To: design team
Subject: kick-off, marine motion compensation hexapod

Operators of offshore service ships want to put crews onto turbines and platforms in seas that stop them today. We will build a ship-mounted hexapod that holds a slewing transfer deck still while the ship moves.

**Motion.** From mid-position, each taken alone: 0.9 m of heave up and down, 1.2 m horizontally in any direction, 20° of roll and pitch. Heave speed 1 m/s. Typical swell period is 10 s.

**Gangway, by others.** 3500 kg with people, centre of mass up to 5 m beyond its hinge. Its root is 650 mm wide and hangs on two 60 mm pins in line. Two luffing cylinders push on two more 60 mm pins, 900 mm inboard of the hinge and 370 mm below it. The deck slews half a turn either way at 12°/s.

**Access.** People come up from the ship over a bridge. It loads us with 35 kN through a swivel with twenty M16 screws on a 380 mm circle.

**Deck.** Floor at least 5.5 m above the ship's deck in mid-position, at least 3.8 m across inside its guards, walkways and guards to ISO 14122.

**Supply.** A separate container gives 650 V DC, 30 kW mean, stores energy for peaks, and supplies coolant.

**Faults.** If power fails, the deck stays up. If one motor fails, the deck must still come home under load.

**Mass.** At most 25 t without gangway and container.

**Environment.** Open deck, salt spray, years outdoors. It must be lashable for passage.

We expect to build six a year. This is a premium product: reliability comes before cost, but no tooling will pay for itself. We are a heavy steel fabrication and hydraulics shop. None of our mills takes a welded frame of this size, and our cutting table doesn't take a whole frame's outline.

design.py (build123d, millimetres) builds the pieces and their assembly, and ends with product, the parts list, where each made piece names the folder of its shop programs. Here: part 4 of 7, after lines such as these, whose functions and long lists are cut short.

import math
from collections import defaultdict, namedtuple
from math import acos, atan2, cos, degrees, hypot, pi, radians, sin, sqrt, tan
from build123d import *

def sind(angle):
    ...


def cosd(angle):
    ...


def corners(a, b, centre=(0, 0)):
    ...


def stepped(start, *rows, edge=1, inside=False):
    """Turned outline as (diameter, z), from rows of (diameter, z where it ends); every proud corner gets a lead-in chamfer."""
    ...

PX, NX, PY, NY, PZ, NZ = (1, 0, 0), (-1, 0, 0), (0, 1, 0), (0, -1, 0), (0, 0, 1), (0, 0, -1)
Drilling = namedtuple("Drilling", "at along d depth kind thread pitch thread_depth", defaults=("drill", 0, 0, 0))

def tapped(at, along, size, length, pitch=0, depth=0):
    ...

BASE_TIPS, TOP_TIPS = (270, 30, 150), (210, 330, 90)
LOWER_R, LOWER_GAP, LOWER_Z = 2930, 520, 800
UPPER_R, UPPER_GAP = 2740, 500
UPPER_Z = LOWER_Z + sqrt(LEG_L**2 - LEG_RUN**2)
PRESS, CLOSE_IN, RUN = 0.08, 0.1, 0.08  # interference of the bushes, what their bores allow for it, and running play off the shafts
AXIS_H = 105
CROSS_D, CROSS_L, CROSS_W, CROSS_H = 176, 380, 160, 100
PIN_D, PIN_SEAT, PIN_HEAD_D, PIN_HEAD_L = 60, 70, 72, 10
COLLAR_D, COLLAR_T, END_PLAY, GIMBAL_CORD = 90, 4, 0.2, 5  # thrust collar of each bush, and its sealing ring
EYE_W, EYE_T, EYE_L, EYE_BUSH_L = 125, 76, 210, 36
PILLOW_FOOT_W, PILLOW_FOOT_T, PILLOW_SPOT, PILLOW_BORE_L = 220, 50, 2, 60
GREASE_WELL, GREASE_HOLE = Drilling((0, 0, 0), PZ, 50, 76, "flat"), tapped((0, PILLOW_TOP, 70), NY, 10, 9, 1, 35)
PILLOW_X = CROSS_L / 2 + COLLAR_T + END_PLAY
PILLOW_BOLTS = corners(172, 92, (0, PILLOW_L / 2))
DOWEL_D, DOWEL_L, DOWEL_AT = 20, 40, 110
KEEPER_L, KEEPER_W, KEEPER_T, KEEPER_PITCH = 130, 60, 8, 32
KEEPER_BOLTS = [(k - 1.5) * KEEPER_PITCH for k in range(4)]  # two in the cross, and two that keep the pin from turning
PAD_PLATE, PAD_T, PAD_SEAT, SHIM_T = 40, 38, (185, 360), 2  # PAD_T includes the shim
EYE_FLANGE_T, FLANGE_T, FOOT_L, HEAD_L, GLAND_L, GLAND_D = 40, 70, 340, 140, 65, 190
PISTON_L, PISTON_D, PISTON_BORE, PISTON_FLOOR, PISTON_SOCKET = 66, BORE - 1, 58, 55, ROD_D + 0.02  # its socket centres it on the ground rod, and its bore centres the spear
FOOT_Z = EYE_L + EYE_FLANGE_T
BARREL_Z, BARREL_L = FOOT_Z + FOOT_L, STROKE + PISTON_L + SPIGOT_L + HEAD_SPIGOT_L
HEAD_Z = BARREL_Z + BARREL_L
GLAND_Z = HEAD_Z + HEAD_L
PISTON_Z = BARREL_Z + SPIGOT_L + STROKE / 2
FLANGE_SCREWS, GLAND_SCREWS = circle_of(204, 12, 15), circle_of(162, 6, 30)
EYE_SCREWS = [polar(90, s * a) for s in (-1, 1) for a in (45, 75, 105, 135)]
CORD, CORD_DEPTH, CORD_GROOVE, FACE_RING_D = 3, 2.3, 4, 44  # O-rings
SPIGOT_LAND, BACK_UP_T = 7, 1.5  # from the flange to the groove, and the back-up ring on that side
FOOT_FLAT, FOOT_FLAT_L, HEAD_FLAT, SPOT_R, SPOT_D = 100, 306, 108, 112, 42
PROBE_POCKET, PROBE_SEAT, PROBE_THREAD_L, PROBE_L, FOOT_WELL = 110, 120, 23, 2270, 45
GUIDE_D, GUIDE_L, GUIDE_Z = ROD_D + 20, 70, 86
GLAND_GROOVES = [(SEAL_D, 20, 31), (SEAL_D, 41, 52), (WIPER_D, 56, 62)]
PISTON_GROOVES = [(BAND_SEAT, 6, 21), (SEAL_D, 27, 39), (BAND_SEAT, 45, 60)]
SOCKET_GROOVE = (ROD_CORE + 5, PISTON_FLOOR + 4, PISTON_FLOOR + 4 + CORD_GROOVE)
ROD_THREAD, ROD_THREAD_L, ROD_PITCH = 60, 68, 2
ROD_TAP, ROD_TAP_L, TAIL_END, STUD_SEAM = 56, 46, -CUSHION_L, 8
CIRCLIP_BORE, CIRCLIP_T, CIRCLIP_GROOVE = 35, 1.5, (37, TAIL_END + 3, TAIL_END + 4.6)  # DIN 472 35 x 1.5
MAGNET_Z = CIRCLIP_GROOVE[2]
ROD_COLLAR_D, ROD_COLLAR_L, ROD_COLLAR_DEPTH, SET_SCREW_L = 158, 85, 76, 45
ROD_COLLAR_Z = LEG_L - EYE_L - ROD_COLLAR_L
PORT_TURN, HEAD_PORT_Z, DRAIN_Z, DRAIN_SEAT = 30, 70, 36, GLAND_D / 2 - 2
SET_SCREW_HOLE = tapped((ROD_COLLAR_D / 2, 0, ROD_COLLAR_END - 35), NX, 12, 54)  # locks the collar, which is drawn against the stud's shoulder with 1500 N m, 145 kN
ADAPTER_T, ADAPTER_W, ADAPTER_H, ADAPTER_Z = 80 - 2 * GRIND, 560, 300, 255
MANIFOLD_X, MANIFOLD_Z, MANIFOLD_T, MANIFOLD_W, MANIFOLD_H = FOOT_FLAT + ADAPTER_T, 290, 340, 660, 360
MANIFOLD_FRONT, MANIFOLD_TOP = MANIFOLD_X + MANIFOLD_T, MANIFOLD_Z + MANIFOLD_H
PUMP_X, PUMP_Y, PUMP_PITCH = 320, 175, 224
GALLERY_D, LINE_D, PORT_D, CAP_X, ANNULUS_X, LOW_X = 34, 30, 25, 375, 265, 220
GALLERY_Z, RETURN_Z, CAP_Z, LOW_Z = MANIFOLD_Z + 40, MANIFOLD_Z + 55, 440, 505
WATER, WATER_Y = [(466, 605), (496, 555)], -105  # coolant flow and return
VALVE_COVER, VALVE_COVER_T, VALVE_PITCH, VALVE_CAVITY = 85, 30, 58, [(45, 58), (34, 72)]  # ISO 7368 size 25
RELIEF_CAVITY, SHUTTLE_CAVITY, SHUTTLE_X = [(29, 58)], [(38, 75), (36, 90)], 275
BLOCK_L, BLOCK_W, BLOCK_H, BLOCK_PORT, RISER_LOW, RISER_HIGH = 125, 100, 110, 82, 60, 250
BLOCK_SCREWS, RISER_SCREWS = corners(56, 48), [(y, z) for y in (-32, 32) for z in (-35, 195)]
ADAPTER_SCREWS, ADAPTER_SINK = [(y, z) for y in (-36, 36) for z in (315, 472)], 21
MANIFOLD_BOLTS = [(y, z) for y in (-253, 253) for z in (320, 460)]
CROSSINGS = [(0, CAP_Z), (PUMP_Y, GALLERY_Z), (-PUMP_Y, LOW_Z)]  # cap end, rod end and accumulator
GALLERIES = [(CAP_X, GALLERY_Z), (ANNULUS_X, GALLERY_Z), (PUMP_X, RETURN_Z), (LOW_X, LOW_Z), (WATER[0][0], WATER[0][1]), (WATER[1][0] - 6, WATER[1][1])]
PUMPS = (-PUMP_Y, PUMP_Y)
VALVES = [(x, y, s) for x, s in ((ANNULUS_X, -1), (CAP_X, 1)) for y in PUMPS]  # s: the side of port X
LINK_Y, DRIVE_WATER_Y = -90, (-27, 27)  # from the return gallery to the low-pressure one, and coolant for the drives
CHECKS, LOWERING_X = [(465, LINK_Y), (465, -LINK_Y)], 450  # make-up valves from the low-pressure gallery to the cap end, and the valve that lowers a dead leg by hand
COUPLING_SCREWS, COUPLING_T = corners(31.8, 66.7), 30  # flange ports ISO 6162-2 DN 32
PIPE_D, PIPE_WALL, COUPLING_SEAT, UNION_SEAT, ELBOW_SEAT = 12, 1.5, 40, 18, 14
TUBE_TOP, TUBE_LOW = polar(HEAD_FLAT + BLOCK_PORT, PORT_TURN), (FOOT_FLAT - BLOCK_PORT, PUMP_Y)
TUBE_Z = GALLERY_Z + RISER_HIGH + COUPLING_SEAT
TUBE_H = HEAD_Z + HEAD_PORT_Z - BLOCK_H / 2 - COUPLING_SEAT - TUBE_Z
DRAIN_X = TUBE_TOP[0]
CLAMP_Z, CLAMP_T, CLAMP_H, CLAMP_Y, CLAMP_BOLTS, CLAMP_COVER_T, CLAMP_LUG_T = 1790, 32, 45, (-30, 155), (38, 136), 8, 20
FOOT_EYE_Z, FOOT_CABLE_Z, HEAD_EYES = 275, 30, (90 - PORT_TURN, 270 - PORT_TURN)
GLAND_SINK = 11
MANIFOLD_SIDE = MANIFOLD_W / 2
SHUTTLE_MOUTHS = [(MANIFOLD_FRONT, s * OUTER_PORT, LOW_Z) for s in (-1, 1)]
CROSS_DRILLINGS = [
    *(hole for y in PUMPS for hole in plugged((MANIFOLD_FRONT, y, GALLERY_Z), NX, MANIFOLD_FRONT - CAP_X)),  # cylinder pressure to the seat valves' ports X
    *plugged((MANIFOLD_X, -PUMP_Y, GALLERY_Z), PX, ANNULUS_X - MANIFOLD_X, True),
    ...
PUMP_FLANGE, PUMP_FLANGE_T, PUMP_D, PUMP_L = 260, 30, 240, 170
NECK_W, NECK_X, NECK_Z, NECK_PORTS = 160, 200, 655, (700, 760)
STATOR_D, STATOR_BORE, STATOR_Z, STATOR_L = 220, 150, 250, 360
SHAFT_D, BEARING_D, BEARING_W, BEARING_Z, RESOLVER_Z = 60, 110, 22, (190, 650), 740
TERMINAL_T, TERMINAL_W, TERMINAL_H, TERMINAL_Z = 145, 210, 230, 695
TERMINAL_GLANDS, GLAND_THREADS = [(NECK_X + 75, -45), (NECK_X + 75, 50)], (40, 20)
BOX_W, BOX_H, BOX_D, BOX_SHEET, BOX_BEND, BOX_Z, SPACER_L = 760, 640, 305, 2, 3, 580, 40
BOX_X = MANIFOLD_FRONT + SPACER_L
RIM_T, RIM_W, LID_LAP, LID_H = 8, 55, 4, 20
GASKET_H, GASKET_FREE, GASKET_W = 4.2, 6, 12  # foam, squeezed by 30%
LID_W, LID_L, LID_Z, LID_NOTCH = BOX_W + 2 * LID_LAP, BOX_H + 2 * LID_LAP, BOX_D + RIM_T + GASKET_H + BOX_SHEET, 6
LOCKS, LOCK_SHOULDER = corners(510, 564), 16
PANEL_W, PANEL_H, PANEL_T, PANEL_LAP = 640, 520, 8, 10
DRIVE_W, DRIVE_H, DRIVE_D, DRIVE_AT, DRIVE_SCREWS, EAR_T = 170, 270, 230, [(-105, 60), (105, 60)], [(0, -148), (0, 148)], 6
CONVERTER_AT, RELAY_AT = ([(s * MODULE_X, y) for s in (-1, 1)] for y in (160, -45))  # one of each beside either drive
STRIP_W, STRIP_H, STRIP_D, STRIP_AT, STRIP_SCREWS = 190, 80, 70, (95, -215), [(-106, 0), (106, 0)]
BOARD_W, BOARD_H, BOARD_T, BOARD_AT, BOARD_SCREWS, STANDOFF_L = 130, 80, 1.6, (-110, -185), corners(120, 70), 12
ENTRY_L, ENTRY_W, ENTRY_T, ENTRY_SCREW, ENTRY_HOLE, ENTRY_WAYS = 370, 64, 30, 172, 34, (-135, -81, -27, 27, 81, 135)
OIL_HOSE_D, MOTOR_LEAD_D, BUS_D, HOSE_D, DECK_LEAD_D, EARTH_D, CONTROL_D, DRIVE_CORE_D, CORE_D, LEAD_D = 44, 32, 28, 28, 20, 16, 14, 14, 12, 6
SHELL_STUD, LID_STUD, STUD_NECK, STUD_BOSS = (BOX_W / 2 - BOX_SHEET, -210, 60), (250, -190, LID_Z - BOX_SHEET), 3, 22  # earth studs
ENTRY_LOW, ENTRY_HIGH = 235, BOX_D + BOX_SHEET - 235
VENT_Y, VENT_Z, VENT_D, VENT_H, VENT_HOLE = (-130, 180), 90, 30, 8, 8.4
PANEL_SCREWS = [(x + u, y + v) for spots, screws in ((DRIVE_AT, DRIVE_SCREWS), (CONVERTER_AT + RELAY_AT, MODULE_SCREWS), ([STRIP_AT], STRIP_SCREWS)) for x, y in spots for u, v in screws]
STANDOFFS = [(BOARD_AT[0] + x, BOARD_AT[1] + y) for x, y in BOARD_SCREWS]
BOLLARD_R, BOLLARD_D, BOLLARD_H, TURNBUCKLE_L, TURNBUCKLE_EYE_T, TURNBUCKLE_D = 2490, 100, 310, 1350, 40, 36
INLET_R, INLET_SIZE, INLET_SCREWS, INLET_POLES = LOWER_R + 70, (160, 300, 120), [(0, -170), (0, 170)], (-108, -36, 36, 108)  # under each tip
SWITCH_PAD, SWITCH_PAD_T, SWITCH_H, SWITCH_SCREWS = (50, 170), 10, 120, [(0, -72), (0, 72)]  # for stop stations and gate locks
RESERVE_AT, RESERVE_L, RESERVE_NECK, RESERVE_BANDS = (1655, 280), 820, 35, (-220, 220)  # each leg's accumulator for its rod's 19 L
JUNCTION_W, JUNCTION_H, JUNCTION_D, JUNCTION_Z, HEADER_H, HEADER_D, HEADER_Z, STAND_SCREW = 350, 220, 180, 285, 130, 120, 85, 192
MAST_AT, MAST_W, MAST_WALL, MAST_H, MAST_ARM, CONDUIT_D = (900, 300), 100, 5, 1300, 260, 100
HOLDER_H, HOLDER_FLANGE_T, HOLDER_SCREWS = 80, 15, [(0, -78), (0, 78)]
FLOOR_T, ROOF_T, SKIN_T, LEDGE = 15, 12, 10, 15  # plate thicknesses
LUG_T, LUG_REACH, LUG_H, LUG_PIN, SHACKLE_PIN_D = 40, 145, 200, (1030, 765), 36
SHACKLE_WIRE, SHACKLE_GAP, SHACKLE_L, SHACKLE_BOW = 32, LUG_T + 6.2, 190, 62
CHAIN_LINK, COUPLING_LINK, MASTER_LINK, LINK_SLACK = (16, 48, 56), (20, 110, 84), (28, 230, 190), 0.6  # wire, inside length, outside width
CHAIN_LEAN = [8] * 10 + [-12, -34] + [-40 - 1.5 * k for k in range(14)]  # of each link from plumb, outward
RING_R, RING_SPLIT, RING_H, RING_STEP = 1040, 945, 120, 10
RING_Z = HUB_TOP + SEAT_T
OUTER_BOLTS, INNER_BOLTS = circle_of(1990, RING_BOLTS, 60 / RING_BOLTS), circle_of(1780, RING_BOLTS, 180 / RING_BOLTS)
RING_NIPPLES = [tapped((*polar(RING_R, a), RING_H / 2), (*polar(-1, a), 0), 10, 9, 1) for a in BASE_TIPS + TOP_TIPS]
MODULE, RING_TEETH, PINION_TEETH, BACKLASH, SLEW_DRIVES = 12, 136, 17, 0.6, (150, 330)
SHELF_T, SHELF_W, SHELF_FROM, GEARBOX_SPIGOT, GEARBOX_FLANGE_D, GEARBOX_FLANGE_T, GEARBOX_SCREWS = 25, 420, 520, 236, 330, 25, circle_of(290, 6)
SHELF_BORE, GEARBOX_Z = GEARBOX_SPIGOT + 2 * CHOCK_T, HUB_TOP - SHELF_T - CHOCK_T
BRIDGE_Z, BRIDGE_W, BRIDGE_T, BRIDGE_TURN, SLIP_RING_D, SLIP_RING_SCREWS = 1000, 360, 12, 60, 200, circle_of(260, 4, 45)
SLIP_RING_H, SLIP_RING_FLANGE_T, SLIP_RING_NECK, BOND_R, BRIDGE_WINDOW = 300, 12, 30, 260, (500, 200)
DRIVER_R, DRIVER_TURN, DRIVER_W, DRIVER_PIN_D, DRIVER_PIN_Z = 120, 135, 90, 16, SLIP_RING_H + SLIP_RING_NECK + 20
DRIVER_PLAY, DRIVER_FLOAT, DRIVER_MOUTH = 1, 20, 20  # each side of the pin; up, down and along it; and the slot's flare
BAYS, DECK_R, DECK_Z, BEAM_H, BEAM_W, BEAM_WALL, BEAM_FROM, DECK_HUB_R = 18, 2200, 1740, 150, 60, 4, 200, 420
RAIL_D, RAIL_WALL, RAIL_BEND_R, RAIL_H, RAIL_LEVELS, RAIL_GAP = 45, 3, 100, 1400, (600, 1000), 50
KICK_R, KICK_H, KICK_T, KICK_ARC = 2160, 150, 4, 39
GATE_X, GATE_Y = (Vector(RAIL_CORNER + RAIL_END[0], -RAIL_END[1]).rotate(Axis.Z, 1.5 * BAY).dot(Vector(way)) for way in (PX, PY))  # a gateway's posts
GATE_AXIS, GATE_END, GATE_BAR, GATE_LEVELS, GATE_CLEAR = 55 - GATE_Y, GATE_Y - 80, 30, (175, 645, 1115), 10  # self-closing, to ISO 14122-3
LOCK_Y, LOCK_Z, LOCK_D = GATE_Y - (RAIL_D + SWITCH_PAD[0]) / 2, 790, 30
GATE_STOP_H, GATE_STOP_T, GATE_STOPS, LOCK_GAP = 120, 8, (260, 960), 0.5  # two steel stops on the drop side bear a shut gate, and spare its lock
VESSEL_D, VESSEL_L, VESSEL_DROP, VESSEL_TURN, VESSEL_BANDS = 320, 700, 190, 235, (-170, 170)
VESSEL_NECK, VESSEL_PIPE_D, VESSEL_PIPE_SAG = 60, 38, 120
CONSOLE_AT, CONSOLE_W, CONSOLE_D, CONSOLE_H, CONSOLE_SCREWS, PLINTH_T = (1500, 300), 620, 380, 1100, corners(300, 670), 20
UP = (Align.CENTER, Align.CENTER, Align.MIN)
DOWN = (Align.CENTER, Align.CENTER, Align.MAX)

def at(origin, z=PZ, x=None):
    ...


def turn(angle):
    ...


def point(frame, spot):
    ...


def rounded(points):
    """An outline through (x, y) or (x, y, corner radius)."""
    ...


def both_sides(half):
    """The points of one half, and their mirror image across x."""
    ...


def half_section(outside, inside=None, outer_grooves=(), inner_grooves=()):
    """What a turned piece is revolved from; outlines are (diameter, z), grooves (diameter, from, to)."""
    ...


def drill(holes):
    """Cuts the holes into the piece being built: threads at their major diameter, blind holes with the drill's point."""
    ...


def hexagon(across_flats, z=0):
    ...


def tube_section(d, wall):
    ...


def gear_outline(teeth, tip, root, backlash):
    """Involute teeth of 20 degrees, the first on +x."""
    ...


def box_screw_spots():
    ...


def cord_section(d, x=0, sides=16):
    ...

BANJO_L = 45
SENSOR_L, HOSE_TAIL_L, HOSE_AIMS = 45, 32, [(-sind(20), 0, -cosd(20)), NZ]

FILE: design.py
def make_lid_gasket():
    with BuildPart() as gasket:
        with BuildSketch():
            RectangleRounded(LID_W - 14, LID_L - 14, 20)
            RectangleRounded(LID_W - 14 - 2 * GASKET_W, LID_L - 14 - 2 * GASKET_W, 8, mode=Mode.SUBTRACT)
        extrude(amount=GASKET_FREE)
    return gasket.part


def make_lid_lock():
    """Turned by a square key; its shoulder stops the lid, and a ring under its head seals the hole."""
    with BuildPart() as lock:
        revolve(half_section([(8, -18), (8, -GASKET_H - BOX_SHEET), (LOCK_SHOULDER, -GASKET_H - BOX_SHEET), (LOCK_SHOULDER, 0), (32, 0), (28, 12)]), Axis.Z)
        with BuildSketch(Plane.XY.offset(12)):
            Circle(9)
            Rectangle(8, 8, mode=Mode.SUBTRACT)
        extrude(amount=-8, mode=Mode.SUBTRACT)
    return lock.part


def make_eared_case(width, height, depth, screws, hole, ear=EAR_T):
    """A bought device in its housing, on a foot with two screw holes."""
    reach = [2 * max(abs(s[k]) for s in screws) + 2.2 * hole for k in (0, 1)]
    with BuildPart() as case:
        Box(width, height, depth, align=UP)
        chamfer(case.edges().group_by(Axis.Z)[-1], 4)
        Box(max(width, reach[0]), max(height, reach[1]), ear, align=UP)
        with Locations(*screws):
            Hole(hole / 2)
    return case.part


SOCKET_W, SOCKET_L, SOCKET_H, DRIVE_PORT = 140, 12, 50, DRIVE_AT[1][0] - DRIVE_WATER_Y[1]


def make_servo_drive():
    """Keyed sockets for motor and resolver above, between two coolant couplings; those for DC bus and control below."""
    with BuildPart() as drive:
        add(make_eared_case(DRIVE_W, DRIVE_H, DRIVE_D, DRIVE_SCREWS, 6.6))
        with Locations((0, 0, ENTRY_HIGH - BOX_SHEET - PANEL_T)), GridLocations(SOCKET_W / 2 + 10, 0, 2, 1):
            Box(SOCKET_W / 2 - 10, DRIVE_H + 2 * SOCKET_L, SOCKET_H)
        with Locations((0, DRIVE_H / 2, ENTRY_HIGH - BOX_SHEET - PANEL_T)), GridLocations(2 * DRIVE_PORT, 0, 2, 1):
            Cylinder(CORE_D / 2, 2 * SOCKET_L, rotation=(90, 0, 0))
    return drive.part


def make_junction_box():
    """With the two sockets for the power container on its side."""
    with BuildPart() as box:
        add(make_eared_case(JUNCTION_W, JUNCTION_H, JUNCTION_D, [(-STAND_SCREW, 0), (STAND_SCREW, 0)], 13.5, 10))
        with BuildSketch(Plane.XY.offset(JUNCTION_D - LID_H)):  # the lid's seam
            Rectangle(JUNCTION_W, JUNCTION_H)
            Rectangle(JUNCTION_W - 4, JUNCTION_H - 4, mode=Mode.SUBTRACT)
        extrude(amount=-3, mode=Mode.SUBTRACT)
        for y, d in ((-65, 70), (65, 40)):
            with Locations(Plane.YZ.offset(JUNCTION_W / 2)), Locations((y, JUNCTION_D / 2)):
                Cylinder(d / 2, 45, align=UP)
                Cylinder(d / 2 - 5, 45, align=UP, mode=Mode.SUBTRACT)
    return box.part


def make_isolator_handle():
    with BuildPart() as handle:
        Box(90, 90, 20, align=UP)
        Box(20, 80, 50, align=UP)
    return handle.part


VESSEL_PORT = (-JUNCTION_W / 2 - 95, 35, HEADER_D - 35)
HEADER_HOLES = [tapped(VESSEL_PORT, NY, 33, 22, 2), *(tapped((JUNCTION_W / 2, s * HEADER_H / 4, HEADER_D - 40), NX, 36, 20, 2) for s in (-1, 1))]  # vessel, and flow and return of the chiller


def make_coolant_header():
    with BuildPart() as header:
        add(make_eared_case(JUNCTION_W, HEADER_H, HEADER_D, [(-STAND_SCREW, 0), (STAND_SCREW, 0)], 13.5, 10))
        with Locations((-JUNCTION_W / 2, 0, HEADER_D - 35)):
            Box(2 * 125, 70, 60)
        drill(HEADER_HOLES)
    return header.part


def make_standoff():
    with BuildPart() as standoff:
        extrude(hexagon(5.5), amount=STANDOFF_L)
        Cylinder(1.5, 6, align=DOWN)
        with Locations((0, 0, STANDOFF_L)):
            Cylinder(1.5, 7, align=DOWN, mode=Mode.SUBTRACT)
    return standoff.part


def make_turnbuckle():
    """Eye about y, body and jaw toward +x."""
    body = (250, 950)
    with BuildPart() as buckle:
        Cylinder(BOLLARD_D / 2, TURNBUCKLE_EYE_T, rotation=(90, 0, 0))
        with BuildSketch(Plane.XZ), Locations((sum(body) / 2, 0)):
            RectangleRounded(body[1] - body[0], 96, 30)
            RectangleRounded(body[1] - body[0] - 130, 56, 10, mode=Mode.SUBTRACT)
        extrude(amount=24, both=True)
        with BuildSketch(Plane.XZ), Locations((TURNBUCKLE_L, 0)):
            SlotOverall(340, 110)
            SlotOverall(280, 60, mode=Mode.SUBTRACT)
            with Locations((40, 0)):
                Rectangle(340, 110, align=(Align.MIN, Align.CENTER), mode=Mode.SUBTRACT)
        extrude(amount=30, both=True)
        for start, end in ((40, body[0] + 220), (body[1] - 150, TURNBUCKLE_L - 150)):
            with Locations(((start + end) / 2, 0, 0)):
                Cylinder(TURNBUCKLE_D / 2, end - start, rotation=(0, 90, 0))
        with Locations((TURNBUCKLE_L, 0, 0)):
            Cylinder(TURNBUCKLE_D / 2, 130)
        Cylinder(SHACKLE_PIN_D / 2 + 0.2, BOLLARD_D, rotation=(90, 0, 0), mode=Mode.SUBTRACT)
    return buckle.part


def make_power_inlet():
    """Four single-pole sockets toward +x."""
    with BuildPart() as inlet:
        add(make_eared_case(*INLET_SIZE, INLET_SCREWS, 13.5, 13))
        with BuildSketch(Plane.YZ.offset(INLET_SIZE[0] / 2)), Locations(*((y, INLET_SIZE[2] / 2) for y in INLET_POLES)):
            Circle(25)
            Circle(20, mode=Mode.SUBTRACT)
        extrude(amount=45)
    return inlet.part


def make_link(wire, pitch, width):
    """In the xz plane; it hangs down from where the link above bears on it."""
    with BuildPart() as link:
        with BuildSketch(Plane.XZ, mode=Mode.PRIVATE) as middle, Locations((0, -pitch / 2)):
            SlotOverall(pitch + wire, width - wire, rotation=90)
        sweep(Pos(0, 0, -pitch / 2) * cord_section(wire, (width - wire) / 2), path=middle.sketch.wire())
    return link.part


def chain_run():
    """Where each link of the chain hangs, and last where the chain ends."""
    run, spot = [], Vector()
    for lean in [*CHAIN_LEAN, CHAIN_LEAN[-1]]:
        run.append(Location(spot, (0, -lean, 0)))
        spot += Vector(sind(lean), 0, -cosd(lean)) * (CHAIN_LINK[1] - LINK_SLACK)
    return run


def make_chain():
    link = make_link(*CHAIN_LINK).solid()
    return Part([place * Rot(0, 0, 90 * (1 - k % 2)) * link for k, place in enumerate(chain_run()[:-1])])


def make_shackle():
    """Pin along y, bow hanging down."""
    cheek = (SHACKLE_GAP + SHACKLE_WIRE) / 2
    with BuildPart() as shackle:
        with BuildLine(Plane.YZ) as bow:
            FilletPolyline((-cheek, -24), (-SHACKLE_BOW - 8, -SHACKLE_L), (SHACKLE_BOW + 8, -SHACKLE_L), (cheek, -24), radius=SHACKLE_BOW - 6)
        with BuildSketch(Plane(bow.wire() @ 0, z_dir=bow.wire() % 0)):
            Circle(SHACKLE_WIRE / 2 - 1)
        sweep()
        with Locations((0, -cheek, 0), (0, cheek, 0)):
            Cylinder(SHACKLE_PIN_D + 2, SHACKLE_WIRE + 6, rotation=(90, 0, 0))
        Cylinder(SHACKLE_PIN_D / 2, 4 * cheek, rotation=(90, 0, 0), mode=Mode.SUBTRACT)
    return shackle.part


SHACKLE_W = SHACKLE_GAP + 2 * SHACKLE_WIRE + 6


def make_shackle_pin():
    with BuildPart() as pin:
        Cylinder(SHACKLE_PIN_D / 2, SHACKLE_W + 20, align=DOWN)
        extrude(hexagon(55), amount=26)
    return pin.part


def make_slew_outer_ring():
    with BuildPart() as ring:
        race = [(2 * RING_SPLIT, 0), (2 * RING_SPLIT, 50), (2 * RING_SPLIT + 30, 65), (2 * RING_SPLIT, 80), (2 * RING_SPLIT, RING_H)]
        revolve(half_section(stepped(0, (2 * RING_R, RING_H), edge=3), race), Axis.Z)
        drill([*(Drilling((x, y, 0), PZ, 26, RING_H) for x, y in OUTER_BOLTS), *RING_NIPPLES])
    return ring.part


def make_slew_inner_ring():
    pitch_r, d = MODULE * RING_TEETH / 2, 2 * RING_SPLIT - 1
    with BuildPart() as ring:
        revolve(half_section([(d, RING_STEP), (d, 50), (d + 30, 65), (d, 80), (d, RING_H + RING_STEP)]), Axis.Z)
        extrude(gear_outline(RING_TEETH, pitch_r + 1.25 * MODULE, pitch_r - 0.8 * MODULE, -BACKLASH / 2), amount=2 * RING_H, both=True, mode=Mode.SUBTRACT)
        with Locations(*((x, y, RING_H + RING_STEP) for x, y in INNER_BOLTS)):
            Hole(12, 52)
    return ring.part


SLEW_DRIVE_L, SLEW_MOTOR_D, SLEW_RATIO, CARRIER_Z = 560, 190, 150, -120  # three planetary stages, 5 x 5 x 6
SLEW_STATOR_D, SLEW_STATOR_BORE, SLEW_STATOR_Z, SLEW_AIR_GAP = 170, 110, (-430, -290), 1
SUN_SHAFT_D, SUN_SHAFT_END = 35, -540  # the rotor's shaft, from the encoder through the brake to the first sun wheel


def make_slew_drive():
    """The case of planetary gearbox and servo motor, with spring brake and encoder; it hangs from z = 0."""
    with BuildPart() as drive:
        outside = stepped(-SLEW_DRIVE_L, (110, -510), (SLEW_MOTOR_D, -260), (240, -GEARBOX_FLANGE_T), (GEARBOX_FLANGE_D, 0), (GEARBOX_SPIGOT, RING_Z - GEARBOX_Z), edge=3)
        shaft_room = [(0, -SLEW_DRIVE_L), (0, SUN_SHAFT_END), (SUN_SHAFT_D, SUN_SHAFT_END), (SUN_SHAFT_D, CARRIER_Z)]
        carrier_room = [(120.2, CARRIER_Z), (120.2, -79.8), (90.1, -79.8), (90.1, RING_Z - GEARBOX_Z)]
        revolve(half_section(outside, shaft_room + carrier_room, inner_grooves=[(SLEW_STATOR_D, *SLEW_STATOR_Z)]), Axis.Z)
        with Locations(*GEARBOX_SCREWS):
            Hole(8.75)
    return drive.part


def make_slew_stator():
    with BuildPart() as stator:
        revolve(half_section(stepped(SLEW_STATOR_Z[0], (SLEW_STATOR_D, SLEW_STATOR_Z[1])), [(SLEW_STATOR_BORE, z) for z in SLEW_STATOR_Z]), Axis.Z)
    return stator.part


def make_slew_rotor():
    shaft, magnets = SUN_SHAFT_D - RUN, SLEW_STATOR_BORE - 2 * SLEW_AIR_GAP
    with BuildPart() as rotor:
        revolve(half_section(stepped(SUN_SHAFT_END + END_PLAY, (shaft, SLEW_STATOR_Z[0] + SLEW_AIR_GAP), (magnets, SLEW_STATOR_Z[1] - SLEW_AIR_GAP), (shaft, CARRIER_Z - END_PLAY))), Axis.Z)
    return rotor.part


def make_slew_pinion():
    pitch_r, start = MODULE * PINION_TEETH / 2, RING_Z - GEARBOX_Z + RING_STEP
    with BuildPart() as pinion:
        revolve(half_section([(120, -119.9), (120, -79.9), (90, -79.9), (90, start)]), Axis.Z)
        extrude(Pos(0, 0, start) * gear_outline(PINION_TEETH, pitch_r + MODULE, pitch_r - 1.25 * MODULE, BACKLASH / 2), amount=RING_H - 10, dir=PZ)
    return pinion.part


def make_slip_ring_case():
    with BuildPart() as case:
        revolve(half_section(stepped(0, (300, SLIP_RING_FLANGE_T), (SLIP_RING_D, SLIP_RING_H), edge=2), [(0, 0), (0, 40), (140.2, 40), (140.2, SLIP_RING_H - 20), (90.1, SLIP_RING_H - 20), (90.1, SLIP_RING_H)]), Axis.Z)
        extrude(tube_section(CONDUIT_D + 20, 10), amount=-HOLDER_H)  # grips the conduit
        with Locations(*SLIP_RING_SCREWS):
            Hole(6.75)
    return case.part


def make_slip_ring_rotor():
    """With a flinger over its shaft seal, and its drive pin toward +x."""
    flinger = [(90, SLIP_RING_H + 2), (130, SLIP_RING_H + 2), (130, SLIP_RING_H + 4), (90, SLIP_RING_H + 6)]
    with BuildPart() as rotor:
        revolve(half_section([(140, 40.1), (140, SLIP_RING_H - 20.1), (90, SLIP_RING_H - 20.1), *flinger, (90, DRIVER_PIN_Z + DRIVER_PIN_D)]), Axis.Z)
        with Locations(at((0, 0, DRIVER_PIN_Z), PX)):
            Cylinder(DRIVER_PIN_D / 2, DRIVER_R + SKIN_T + DRIVER_FLOAT, align=UP)
    return rotor.part


def make_deck_accumulator():
    with BuildPart() as vessel:
        with BuildSketch(Plane.XZ):
            SlotOverall(VESSEL_L, VESSEL_D)
            Rectangle(VESSEL_L + 2 * VESSEL_NECK, 70)
            split(bisect_by=Plane.XZ)
        revolve(axis=Axis.X)
    return vessel.part


def make_base_accumulator():
    """Oil port toward +x; the gas valve at the other end is angled up."""
    end = RESERVE_L / 2
    with BuildPart() as vessel:
        with BuildSketch(Plane.XZ):
            Rectangle(RESERVE_L - VESSEL_D, VESSEL_D)
            with GridLocations(RESERVE_L - VESSEL_D, 0, 2, 1):
                RegularPolygon(VESSEL_D / 2, 24)  # its round ends
            Rectangle(RESERVE_L + 2 * RESERVE_NECK, 70)
            add(rounded(both_sides([(end - 15, 35), *((s * (RESERVE_L - VESSEL_D) / 2, VESSEL_D / 2 - 5) for s in (1, -1)), (15 - end, 35)])), mode=Mode.SUBTRACT)  # its room
            split(bisect_by=Plane.XZ)
        revolve(axis=Axis.X)
        with Locations((-end - RESERVE_NECK / 2, 0, 0)):
            Cylinder(10, 75, align=UP)
        drill([tapped((end + RESERVE_NECK, 0, 0), NX, 36, 20, 2, 2 * RESERVE_NECK)])
    return vessel.part


def make_conduit_holder():
    with BuildPart() as holder:
        revolve(half_section(stepped(0, (CONDUIT_D + 85, HOLDER_FLANGE_T), (CONDUIT_D + 20, HOLDER_H), edge=2)), Axis.Z)
        Hole(CONDUIT_D / 2)
        with Locations(*HOLDER_SCREWS):
            Hole(5.5)
    return holder.part

def make_band_clamp():
    with BuildPart() as clamp:
        Cylinder(VESSEL_D / 2 + 4, 40, rotation=(0, 90, 0))
        Box(40, BEAM_W - 4 * BEAM_WALL, VESSEL_DROP, align=UP)
        Cylinder(VESSEL_D / 2, 40, rotation=(0, 90, 0), mode=Mode.SUBTRACT)
        drill([tapped((0, 0, VESSEL_DROP), NZ, 12, 18)])
    return clamp.part


def make_console():
    with BuildPart() as console:
        add(make_eared_case(CONSOLE_D, CONSOLE_W, CONSOLE_H, CONSOLE_SCREWS, 13.5, 10))
        split(bisect_by=Plane((0, 0, CONSOLE_H), z_dir=(-sind(30), 0, cosd(30))), keep=Keep.BOTTOM)
        with Locations((CONSOLE_D / 4, -CONSOLE_W / 2 + 60, CONSOLE_H)):
            Cylinder(15, 120, align=UP)
            with Locations((0, 0, 140)):
                Sphere(40)
    return console.part


def make_gate_hinge():
    """A weld-on bar with two spring knuckles about z, and the lug that stops the open gate."""
    half, post = GATE_BAR / 2, RAIL_D / 2 - GATE_Y - GATE_AXIS
    low, high = GATE_LEVELS[0] + half + 0.2, GATE_LEVELS[2] - half
    with BuildPart() as hinge:
        with Locations((0, post, low)):
            Box(GATE_BAR, 12, high - low, align=(Align.CENTER, Align.MIN, Align.MIN))
        with Locations((0, post, high - 60)):
            Box(45, -half - post, 60 + GATE_BAR, align=Align.MIN)
        with Locations((0, 0, low), (0, 0, high - 60)):
            Cylinder(25, 60, align=UP)
        Cylinder(half + 0.1, high + GATE_BAR, align=UP, mode=Mode.SUBTRACT)
    return hinge.part


def make_gate():
    """Hinged about z, with top rail, knee rail and toe plate."""
    width, top = GATE_END - GATE_AXIS, GATE_LEVELS[2] + GATE_BAR / 2
    with BuildPart() as gate:
        with Locations((0, 0, GATE_CLEAR)):
            Cylinder(GATE_BAR / 2, top - GATE_CLEAR, align=UP)
            Box(KICK_T, width + GATE_BAR, GATE_LEVELS[0] - GATE_CLEAR, align=(Align.CENTER, Align.MIN, Align.MIN))
        with BuildSketch(Plane.YZ):
            with Locations(*((0, z) for z in GATE_LEVELS)):
                Rectangle(width, GATE_BAR, align=(Align.MIN, Align.CENTER))
            with Locations((width, GATE_CLEAR)):
                Rectangle(GATE_BAR, top - GATE_CLEAR, align=(Align.MAX, Align.MIN))
        extrude(amount=GATE_BAR / 2, both=True)
    return gate.part


def make_gate_lock():
    """Its holding magnet, toward +x, keeps the gate against its stops."""
    with BuildPart() as lock:
        add(make_eared_case(SWITCH_PAD[0] - 4, SWITCH_H, LOCK_D, SWITCH_SCREWS, 6.6))
        with Locations((0, 0, (GATE_BAR - SWITCH_PAD_T) / 2 + LOCK_GAP)):
            Box(LOCK_Y - GATE_END + GATE_BAR, SWITCH_H / 2, 15, align=(Align.MIN, Align.CENTER, Align.MIN))
    return lock.part


def make_stop_button():
    with BuildPart() as button:
        revolve(half_section([(30, 0), (30, 25), (60, 25), (60, 35), (40, 45)]), Axis.Z)
    return button.part


# ================================================================ where each copy sits, what holds it, and in which order it comes
PLACES, BODIES, JOINS, CABLES, GATES = defaultdict(list), defaultdict(list), [], [], []


def join(how, firsts, *seconds):
    JOINS.extend([a, b, how] for a in ([firsts] if isinstance(firsts, str) else firsts) for b in seconds)


def heading(frame, way):
    return list((Vector(point(frame, way)) - frame.position).normalized())


class Bench:
    """A group of pieces that is built in one place; sizes and ways are in its frame."""

    def __init__(self, name, body, frame, steps=None):
        self.name, self.body, self.frame, self.steps = name, body, frame, [] if steps is None else steps

    def moved(self, place=Location(), body=None):
        return Bench(self.name, body or self.body, self.frame * place, self.steps)

    def aside(self, name, place=Location(), body=None):
        return Bench(f"{self.name} {name}", body or self.body, self.frame * place)

    def place(self, piece, spot=Location()):
        PLACES[piece].append(self.frame * (spot if isinstance(spot, Location) else Pos(*spot)))
        BODIES[self.body].append(f"{piece}-{len(PLACES[piece])}")
        return BODIES[self.body][-1]

    def bring(self, names, way=PZ, travel=300):
        self.steps.append({"put": names, "from": heading(self.frame, way), "travel": travel} if self.steps else {"put": names})

    def put(self, piece, spots=Location(), way=PZ, travel=300, **joins):
        names = [self.place(piece, spot) for spot in (spots if isinstance(spots, list) else [spots])]
        self.bring(names, way, travel)
        for how, others in joins.items():
            join(how, names, *([others] if isinstance(others, str) else others))
        return names if isinstance(spots, list) else names[0]

    def screw(self, piece, spots, way=PZ, travel=150, at_once=16):
        places = [at(spot, way) for spot in spots]
        return [name for k in range(0, len(places), at_once) for name in self.put(piece, places[k : k + at_once], way, travel)]

    def pour(self, piece, spot, onto):
        name = self.place(piece, spot)
        self.steps.append({"put": [name], "in_place": "poured"})
        join("glue", name, *onto)

    def by_way(self, *moves):
        """Gives the last step several straight moves, from its place outward."""
        self.steps[-1] = {"put": self.steps[-1]["put"], "path": [list(Vector(point(self.frame, move)) - self.frame.position) for move in moves]}

    def mount(self, group, way=PZ, travel=500):
        self.steps.append({"group": group.name, "steps": group.steps})
        self.steps.append({"put": ["@" + group.name], "from": heading(self.frame, way), "travel": travel})


def leg_frames(n):
    """For leg 1 to 6: the frames of pad, cross and eye at its lower gimbal and at its upper one."""
    tip, side = BASE_TIPS[(n - 1) // 2], (1, -1)[n % 2]
    low, high = turn(tip) * Pos(LOWER_R, side * LOWER_GAP / 2, LOWER_Z), turn(tip + 60 * side) * at((UPPER_R, -side * UPPER_GAP / 2, UPPER_Z), NZ)
    frames = []
    for pad, other in ((low, high), (high, low)):
        radial, along = Vector(heading(pad, PX)), (other.position - pad.position).normalized()
        pin = along.cross(radial).normalized()
        frames.append((pad, at(pad.position, radial.cross(pin), radial * side), at(pad.position, along, pin.cross(along))))
    return frames


def face_ring(bench, spots, way):
    """O-rings in seats that open toward way."""
    bench.screw("Port ring", [Vector(spot) + Vector(way) * (CORD / 2 - CORD_DEPTH) for spot in spots], way, 30)


def build_gimbal(name, body, cross_body, pad, cross):
    bench = Bench(name, body, pad)
    Bench(name, cross_body, cross, bench.steps).put("Cross")
    for s in (-1, 1):
        block = bench.aside("outer block" if s > 0 else "inner block", at((s * PILLOW_X, 0, 0), (s, 0, 0), (0, s, 0)))
        pillow = block.put("Pillow block")
        block.put("Trunnion bush", way=NZ, travel=80, press=pillow)
        block.put("Gimbal seal", (0, 0, -COLLAR_T / 2), NZ, 20)
        block.screw("Grease nipple", [GREASE_HOLE.at], PY, 10)
        block.put("Dowel", at((0, -AXIS_H - DOWEL_L / 2, DOWEL_AT), PY), NY, 30, press=pillow)
        bench.mount(block, (s, 0, 0), 100)
        bench.put("Pillow shim", at((s * PILLOW_X, 0, -AXIS_H - SHIM_T), PZ, (0, -s, 0)), NZ, 30)
    return bench


def bolt_gimbal(bench):
    bench.screw("Bolt M20x80", [(s * (PILLOW_X + z), x, PILLOW_FOOT_T - AXIS_H) for s in (-1, 1) for x, z in PILLOW_BOLTS], travel=85, at_once=2)


def pin_gimbal(bench):
    bench.put("Gimbal pin", at((0, -CROSS_W / 2, 0), PY), NY, CROSS_W + 5)
    bench.put("Keeper plate", at((0, CROSS_W / 2, 0), PY), PY, 10)
    bench.screw("Bolt M10x25", [(x, CROSS_W / 2 + KEEPER_T, 0) for x in KEEPER_BOLTS], PY, 28)
    bench.screw("Grease nipple", [(0, -CROSS_W / 2 - PIN_HEAD_L, 0)], NY, 10)


def build_eye(bench, piece):
    eye = bench.put(piece)
    for s in (-1, 1):
        bench.put("Eye bush", at((0, s * EYE_T / 2, 0), (0, -s, 0)), (0, s, 0), 50, press=eye)
        bench.put("Eye seal", at((0, s * (EYE_T / 2 + COLLAR_T - CORD_DEPTH + CORD / 2), 0), PY), (0, s, 0), 20)
    return bench


def build_rod(leg, n):
    """The rod with gland, head and piston on it."""
    rod = leg.aside("rod", body=f"rod {n}")
    rod.put("Piston rod", (0, 0, PISTON_Z + PISTON_FLOOR))
    rod_end = rod.aside("stud", Pos(0, 0, ROD_COLLAR_Z - STUD_SEAM))
    rod_end.put("Rod stud")
    rod_end.put("Stud ring", (0, 0, CORD_DEPTH - CORD / 2), NZ, 60)
    rod.mount(rod_end, PZ, 60)

    gland = leg.aside("gland", Pos(0, 0, GLAND_Z))
    housing = gland.put("Rod gland")
    for _, _, end in GLAND_GROOVES[1::-1]:
        gland.put("Rod seal", at((0, 0, end), NZ), NZ, 80, snap=housing)
    gland.put("Wiper", (0, 0, GLAND_GROOVES[2][1]), PZ, 30)
    elbow = gland.put("Drain elbow", (DRAIN_SEAT, 0, DRAIN_Z), PX, 30)
    head = leg.aside("head", Pos(0, 0, HEAD_Z))
    ported = head.moved(turn(PORT_TURN))
    shell = ported.put("Cylinder head")
    head.put("Guide bush", (0, 0, GUIDE_Z), PZ, 80, press=shell)
    head.put("Gland ring", (0, 0, HEAD_L + CORD / 2), PZ, 30)
    head.mount(gland, PZ, 50)
    head.screw("Screw M10x70", [(x, y, HEAD_L + GLAND_L - GLAND_SINK) for x, y in GLAND_SCREWS])
    seal_spigot(head.moved(at((0, 0, 0), NZ)))
    block = build_block(ported.aside("port", Pos(HEAD_FLAT, 0, HEAD_PORT_Z)), "Port block")
    ported.mount(block, PX, 50)
    ported.screw("Screw M10x140", [(HEAD_FLAT + BLOCK_L, y, HEAD_PORT_Z + z) for y, z in BLOCK_SCREWS], PX)
    for s in (-1, 1):
        head.put("Eye bolt", at((0, s * SPOT_R, HEAD_PORT_Z), (0, s, 0), PZ), (0, s, 0), 40)
    rod.mount(head, PZ, 1500)

    piston = rod.aside("piston", Pos(0, 0, PISTON_Z))
    piston.put("Piston")
    piston.put("Piston seal", (0, 0, PISTON_GROOVES[1][1]), PZ, 60)
    for (_, z, _), way in zip(PISTON_GROOVES[::2], (NZ, PZ)):
        piston.put("Wear band", (0, 0, z), way, 30)
    piston.put("Piston ring", (0, 0, sum(SOCKET_GROOVE[1:]) / 2), PZ, 140)
    rod.mount(piston, NZ)
    tail = rod.put("Rod tail", (0, 0, PISTON_Z), NZ)
    rod.put("Position magnet", (0, 0, PISTON_Z + MAGNET_Z), NZ)
    rod.put("Circlip", (0, 0, PISTON_Z + MAGNET_Z - CIRCLIP_T), NZ, 10, snap=tail)
    return rod, elbow


def seal_spigot(bench):
    """z runs out of the flange's face."""
    bench.put("Back-up ring", (0, 0, SPIGOT_LAND), PZ, 30)
    bench.put("Spigot ring", (0, 0, SPIGOT_LAND + BACK_UP_T + CORD_GROOVE / 2), PZ, 30)


def build_block(bench, piece):
    bench.put(piece)
    face_ring(bench, [(0, 0, 0)], NX)
    return bench


def build_cylinder(leg, n):
    leg.put("Cylinder foot", (0, 0, FOOT_Z))
    seal_spigot(leg.moved(Pos(0, 0, BARREL_Z)))
    barrel = leg.aside("barrel")
    tube = barrel.put("Barrel", (0, 0, BARREL_Z))
    barrel.put("Barrel flange", (0, 0, BARREL_Z), NZ, 100, weld=tube)
    barrel.put("Barrel flange", at((0, 0, HEAD_Z), NZ), PZ, 100, weld=tube)
    barrel.put("Clamp lug", (0, 0, CLAMP_Z - CLAMP_LUG_T / 2), PX, 100, weld=tube)
    leg.mount(barrel, PZ, 100)
    leg.screw("Screw M12x90", [(x, y, BARREL_Z + FLANGE_T) for x, y in FLANGE_SCREWS], at_once=3)

    adapter = leg.aside("adapter")
    adapter.put("Adapter plate")
    union = adapter.screw("Pipe union", [(DRAIN_X, 0, ADAPTER_Z + ADAPTER_H)])
    riser = build_block(adapter.aside("riser", Pos(FOOT_FLAT, PUMP_Y, GALLERY_Z) * turn(180)), "Riser block")
    adapter.mount(riser, NX, 50)
    feed = build_block(adapter.aside("feed", at((FOOT_FLAT, -PUMP_Y, LOW_Z), NZ, NX)), "Feed block")
    feed.screw("Oil hose stud", [(BLOCK_L, 0, 0)], PX)
    feed.screw("Leg accumulator", [(BLOCK_PORT, 0, -BLOCK_H / 2)], NZ)
    adapter.mount(feed, NX, 50)
    block_screws = [(PUMP_Y + y, GALLERY_Z + z) for y, z in RISER_SCREWS] + [(y - PUMP_Y, LOW_Z + z) for y, z in BLOCK_SCREWS]
    adapter.screw("Screw M10x140", [(FOOT_FLAT - BLOCK_L, y, z) for y, z in block_screws], NX)
    face_ring(leg, [(FOOT_FLAT, 0, CAP_Z)], PX)
    leg.mount(adapter, PX, 300)
    leg.screw("Screw M20x110", [(MANIFOLD_X, y, z) for y, z in ADAPTER_SCREWS], PX)

    toward = Vector(TUBE_TOP) - Vector(TUBE_LOW)
    ports = [Pos(*TUBE_LOW, TUBE_Z - COUPLING_SEAT), Pos(*TUBE_TOP, TUBE_Z + TUBE_H + COUPLING_SEAT) * turn(PORT_TURN) * at((0, 0, 0), NZ)]
    line = leg.aside("side line")
    side_tube = line.put("Side tube", at((*TUBE_LOW, TUBE_Z), PZ, toward))
    for port in ports:
        line.moved(port).put("Tube coupling", way=NZ, travel=80, weld=side_tube)
    for port in ports:
        face_ring(line.moved(port), [(0, 0, 0)], NZ)
    leg.mount(line, PZ, 100)
    leg.moved(ports[0]).screw("Screw M12x45", [(x, y, COUPLING_T) for x, y in COUPLING_SCREWS], travel=130, at_once=1)
    drain = leg.put("Drain pipe", (DRAIN_X, 0, ADAPTER_Z + ADAPTER_H + UNION_SEAT), PZ, 100, crimp=union)  # each crimp is a cutting ring under its union nut
    rod, elbow = build_rod(leg, n)
    leg.mount(rod, PZ, 1400)
    join("crimp", elbow, drain)
    leg.screw("Screw M12x90", [(x, y, HEAD_Z - FLANGE_T) for x, y in FLANGE_SCREWS], NZ, at_once=2)
    leg.moved(ports[1]).screw("Screw M12x45", [(x, y, COUPLING_T) for x, y in COUPLING_SCREWS], travel=130, at_once=1)
    leg.put("Clamp half", at((DRAIN_X, 0, CLAMP_Z), NZ, NX))
    leg.by_way((0, 0, 60), (-30, 0, 0), (0, -400, 0))
    leg.put("Clamp half", (DRAIN_X, 0, CLAMP_Z), PX, 100)
    leg.put("Clamp cover", at((DRAIN_X + CLAMP_T, 0, CLAMP_Z), PX), PX, 100)
    leg.screw("Bolt M10x90", [(DRAIN_X + CLAMP_T + CLAMP_COVER_T, y, CLAMP_Z) for y in CLAMP_BOLTS], PX)

    leg.put("Stroke probe", (0, 0, FOOT_Z + PROBE_SEAT), NZ, PROBE_L + PROBE_SEAT + 50)
    leg.mount(build_eye(leg.aside("foot eye"), "Eye flange"), NZ, 50)
    leg.screw("Screw M12x60", [(x, y, EYE_L) for x, y in EYE_SCREWS], NZ, 70)
    leg.put("Eye bolt", at((-SPOT_R, 0, FOOT_Z + FOOT_EYE_Z), NX, PZ), NX, 40)
    leg.screw("Signal gland", [(0, -SPOT_R, FOOT_Z + FOOT_CABLE_Z)], NY)


def build_manifold(leg):
    block = leg.aside("manifold")
    block.put("Manifold")
    face_ring(block, [(MANIFOLD_X, y, z) for y, z in (*CROSSINGS, (0, LOW_Z))], NX)
    for s in (-1, 1):
        cap, annulus, spill, low, flow, back = ((x, s * MANIFOLD_SIDE, z) for x, z in GALLERIES)
        block.screw("Shuttle cartridge", [(SHUTTLE_X, s * MANIFOLD_SIDE, LOW_Z)], (0, s, 0))
        if s > 0:
            block.screw("Gallery plug", [spill, low, flow, back], PY)
            block.screw("Relief cartridge", [cap, annulus], PY)
            block.screw("Lowering valve", [(LOWERING_X, MANIFOLD_SIDE, GALLERY_Z)], PY)
        else:
            block.screw("Gallery plug", [spill], NY)
            block.screw("Fill coupling", [low], NY)  # the leg is evacuated and filled here, with its seat valves open
            block.screw("Pressure sensor", [cap, annulus], NY)
            block.put("Hose tail", [at(port, NY, aim) for port, aim in zip((flow, back), HOSE_AIMS)], NY, 30)
    block.screw("Gallery plug", [(CAP_X, 0, MANIFOLD_TOP)])
    block.screw("Gallery plug", [(PUMP_X, LINK_Y, MANIFOLD_Z)], NZ)
    block.screw("Gallery plug", [*((MANIFOLD_FRONT, y, z) for _, y in CHECKS for z in (GALLERY_Z, LOW_Z)), *SHUTTLE_MOUTHS], PX)
    for way in (PX, NX, PY, NY):
        block.screw("Cross plug", [hole.at for hole in CROSS_DRILLINGS if hole.thread and Vector(hole.along) == -Vector(way)], way, 30)
    block.screw("Pipe union", [(x, y, MANIFOLD_TOP) for (x, _), y in zip(WATER, DRIVE_WATER_Y)])
    block.put("Seat valve", [at((x, y, MANIFOLD_Z), NZ, (s, 0, 0)) for x, y, s in VALVES], NZ, 150)
    block.screw("Make-up valve", [(x, y, MANIFOLD_Z) for x, y in CHECKS], NZ)
    block.screw("Screw M12x50", [(u, v, MANIFOLD_Z - VALVE_COVER_T) for spot in VALVES + CHECKS for u, v in corners(VALVE_PITCH, VALVE_PITCH, spot)], NZ)
    for y in PUMPS:
        pipes = []
        for (x, _), piece in zip(WATER, ("Coolant flow pipe", "Coolant return pipe")):
            union = block.screw("Pipe union", [(x, y + WATER_Y, MANIFOLD_TOP)])
            pipes.append((piece, (x, y + WATER_Y, MANIFOLD_TOP + UNION_SEAT), union))
        pipes = [block.put(piece, spot, PZ, 50, crimp=union) for piece, spot, union in pipes]
        unit = block.aside("right pump" if y > 0 else "left pump", Pos(PUMP_X, y, MANIFOLD_TOP))
        inside = [("Motor stator", STATOR_Z), ("Motor rotor", 0), ("Resolver", RESOLVER_Z), *(("Motor bearing", z) for z in BEARING_Z)]
        unit.bring([unit.place("Pump"), unit.place("Motor case"), *(unit.place(piece, (0, 0, z)) for piece, z in inside)])
        _, case, stator, rotor, resolver, *bearings = unit.steps[-1]["put"]
        join("press", [stator, resolver, *bearings], case)
        join("press", rotor, *bearings)
        for piece, spot in zip(("Power gland", "Signal gland"), TERMINAL_GLANDS):
            unit.screw(piece, [(*spot, TERMINAL_Z)], NZ, 30)
        for (x, _), z, pipe in zip(WATER, NECK_PORTS, pipes):
            unit.put("Coolant elbow", at((x - PUMP_X, -NECK_W / 2, z), PZ, NY), NY, 60, crimp=pipe)
            unit.screw("Banjo screw", [(x - PUMP_X, -NECK_W / 2 - BANJO_L, z)], NY, 70)
        block.mount(unit, PZ, 1000)
        block.screw("Screw M16x60", [(u, v, MANIFOLD_TOP + PUMP_FLANGE_T) for u, v in corners(PUMP_PITCH, PUMP_PITCH, (PUMP_X, y))], travel=65)
    leg.mount(block, PX, 400)
    leg.screw("Bolt M20x120", [(FOOT_FLAT, y, z) for y, z in MANIFOLD_BOLTS], NX)


BOX_FRAME = at((BOX_X, 0, BOX_Z), PX, PY)


def earth_stud(bench, sheet, spot, way):
    bench.put("Earth stud", at(spot, way), way, 20, weld=sheet)  # stud weld
    bench.screw("Lock nut M8", [Vector(spot) + Vector(way) * STUD_NECK], way, 20)


def build_box(leg):
    box = leg.aside("box", BOX_FRAME)
    shell = box.put("Box shell")
    earth_stud(box, shell, SHELL_STUD, NX)
    box.screw("Box vent", [(BOX_W / 2, y, VENT_Z) for y in VENT_Y], PX, 30)
    box.screw("Lock nut M8", [(BOX_W / 2 - BOX_SHEET, y, VENT_Z) for y in VENT_Y], NX, 20)
    walls = [box.moved(at((0, BOX_SHEET - BOX_H / 2, 0), NY)), box.moved(at((0, BOX_H / 2 - BOX_SHEET, BOX_D + BOX_SHEET), PY))]
    ends = [wall.put("Box end", travel=50, weld=shell) for wall in walls]  # TIG
    rim = box.put("Box rim", (0, 0, BOX_D), weld=[shell, *ends])
    for wall, entry in zip(walls, ("Lower cable entry", "Upper cable entry")):
        wall.put(entry, (0, ENTRY_LOW, BOX_SHEET))
        wall.screw("Screw M6x40", [(s * ENTRY_SCREW, ENTRY_LOW, BOX_SHEET + ENTRY_T) for s in (-1, 1)])
        wall.screw("Lock nut M6", [(s * ENTRY_SCREW, ENTRY_LOW, 0) for s in (-1, 1)], NZ, 20)

    panel = box.aside("panel", Pos(0, 0, BOX_SHEET + PANEL_T))
    panel.put("Mounting panel", (0, 0, -PANEL_T))
    for piece, spots in (("Servo drive", DRIVE_AT), ("Converter", CONVERTER_AT), ("Safety relay", RELAY_AT), ("Terminal strip", [STRIP_AT])):
        panel.put(piece, [(x, y, 0) for x, y in spots])
    panel.screw("Screw M6x12", [(x, y, EAR_T) for x, y in PANEL_SCREWS], travel=DRIVE_D + 20)
    panel.screw("Standoff", [(x, y, 0) for x, y in STANDOFFS])
    panel.put("Leg board", (*BOARD_AT, STANDOFF_L))
    panel.screw("Screw M3x6", [(x, y, STANDOFF_L + BOARD_T) for x, y in STANDOFFS])

    front = leg.moved(BOX_FRAME)
    box.put("Box spacer", [(x, y, -SPACER_L) for x, y in box_screw_spots()], NZ, glue=shell)  # bedded in polyurethane, which seals the screw holes
    front.mount(box, PZ, 300)
    front.mount(panel, PZ, 400)
    front.screw("Screw M12x70", [(x, y, BOX_SHEET + PANEL_T) for x, y in box_screw_spots()], travel=400)
    front.put("Lid gasket", (0, 0, BOX_D + RIM_T), glue=rim)
    lid = front.aside("lid")
    earth_stud(lid, lid.put("Box lid", (0, 0, LID_Z)), LID_STUD, NZ)
    front.mount(lid, PZ, 100)
    front.screw("Lid lock", [(x, y, LID_Z) for x, y in LOCKS])


def build_leg(site, n):
    (low_pad, low_cross, low_eye), (high_pad, high_cross, high_eye) = leg_frames(n)
    leg = Bench(f"leg {n}", f"barrel {n}", low_eye)
    build_cylinder(leg, n)
    top = Bench(leg.name, f"rod {n}", high_eye, leg.steps)
    top.mount(build_eye(top.aside("rod eye"), "Rod collar"), NZ, 100)
    top.screw("Set screw M12x45", [(ROD_THREAD / 2 + SET_SCREW_L, 0, SET_SCREW_HOLE.at[2])], PX)
    for end, body, pad, cross in (("lower", "base", low_pad, low_cross), ("upper", "top frame", high_pad, high_cross)):
        on_cross = Bench(leg.name, f"{end} cross {n}", cross, leg.steps)
        on_cross.mount(build_gimbal(f"{end} gimbal {n}", body, on_cross.body, pad, cross), NZ, 250)
        pin_gimbal(on_cross)
    build_manifold(leg)
    build_box(leg)
    site.mount(leg, PZ, 300)  # it stands on a prop until the top frame is on
    bolt_gimbal(site.moved(low_pad))
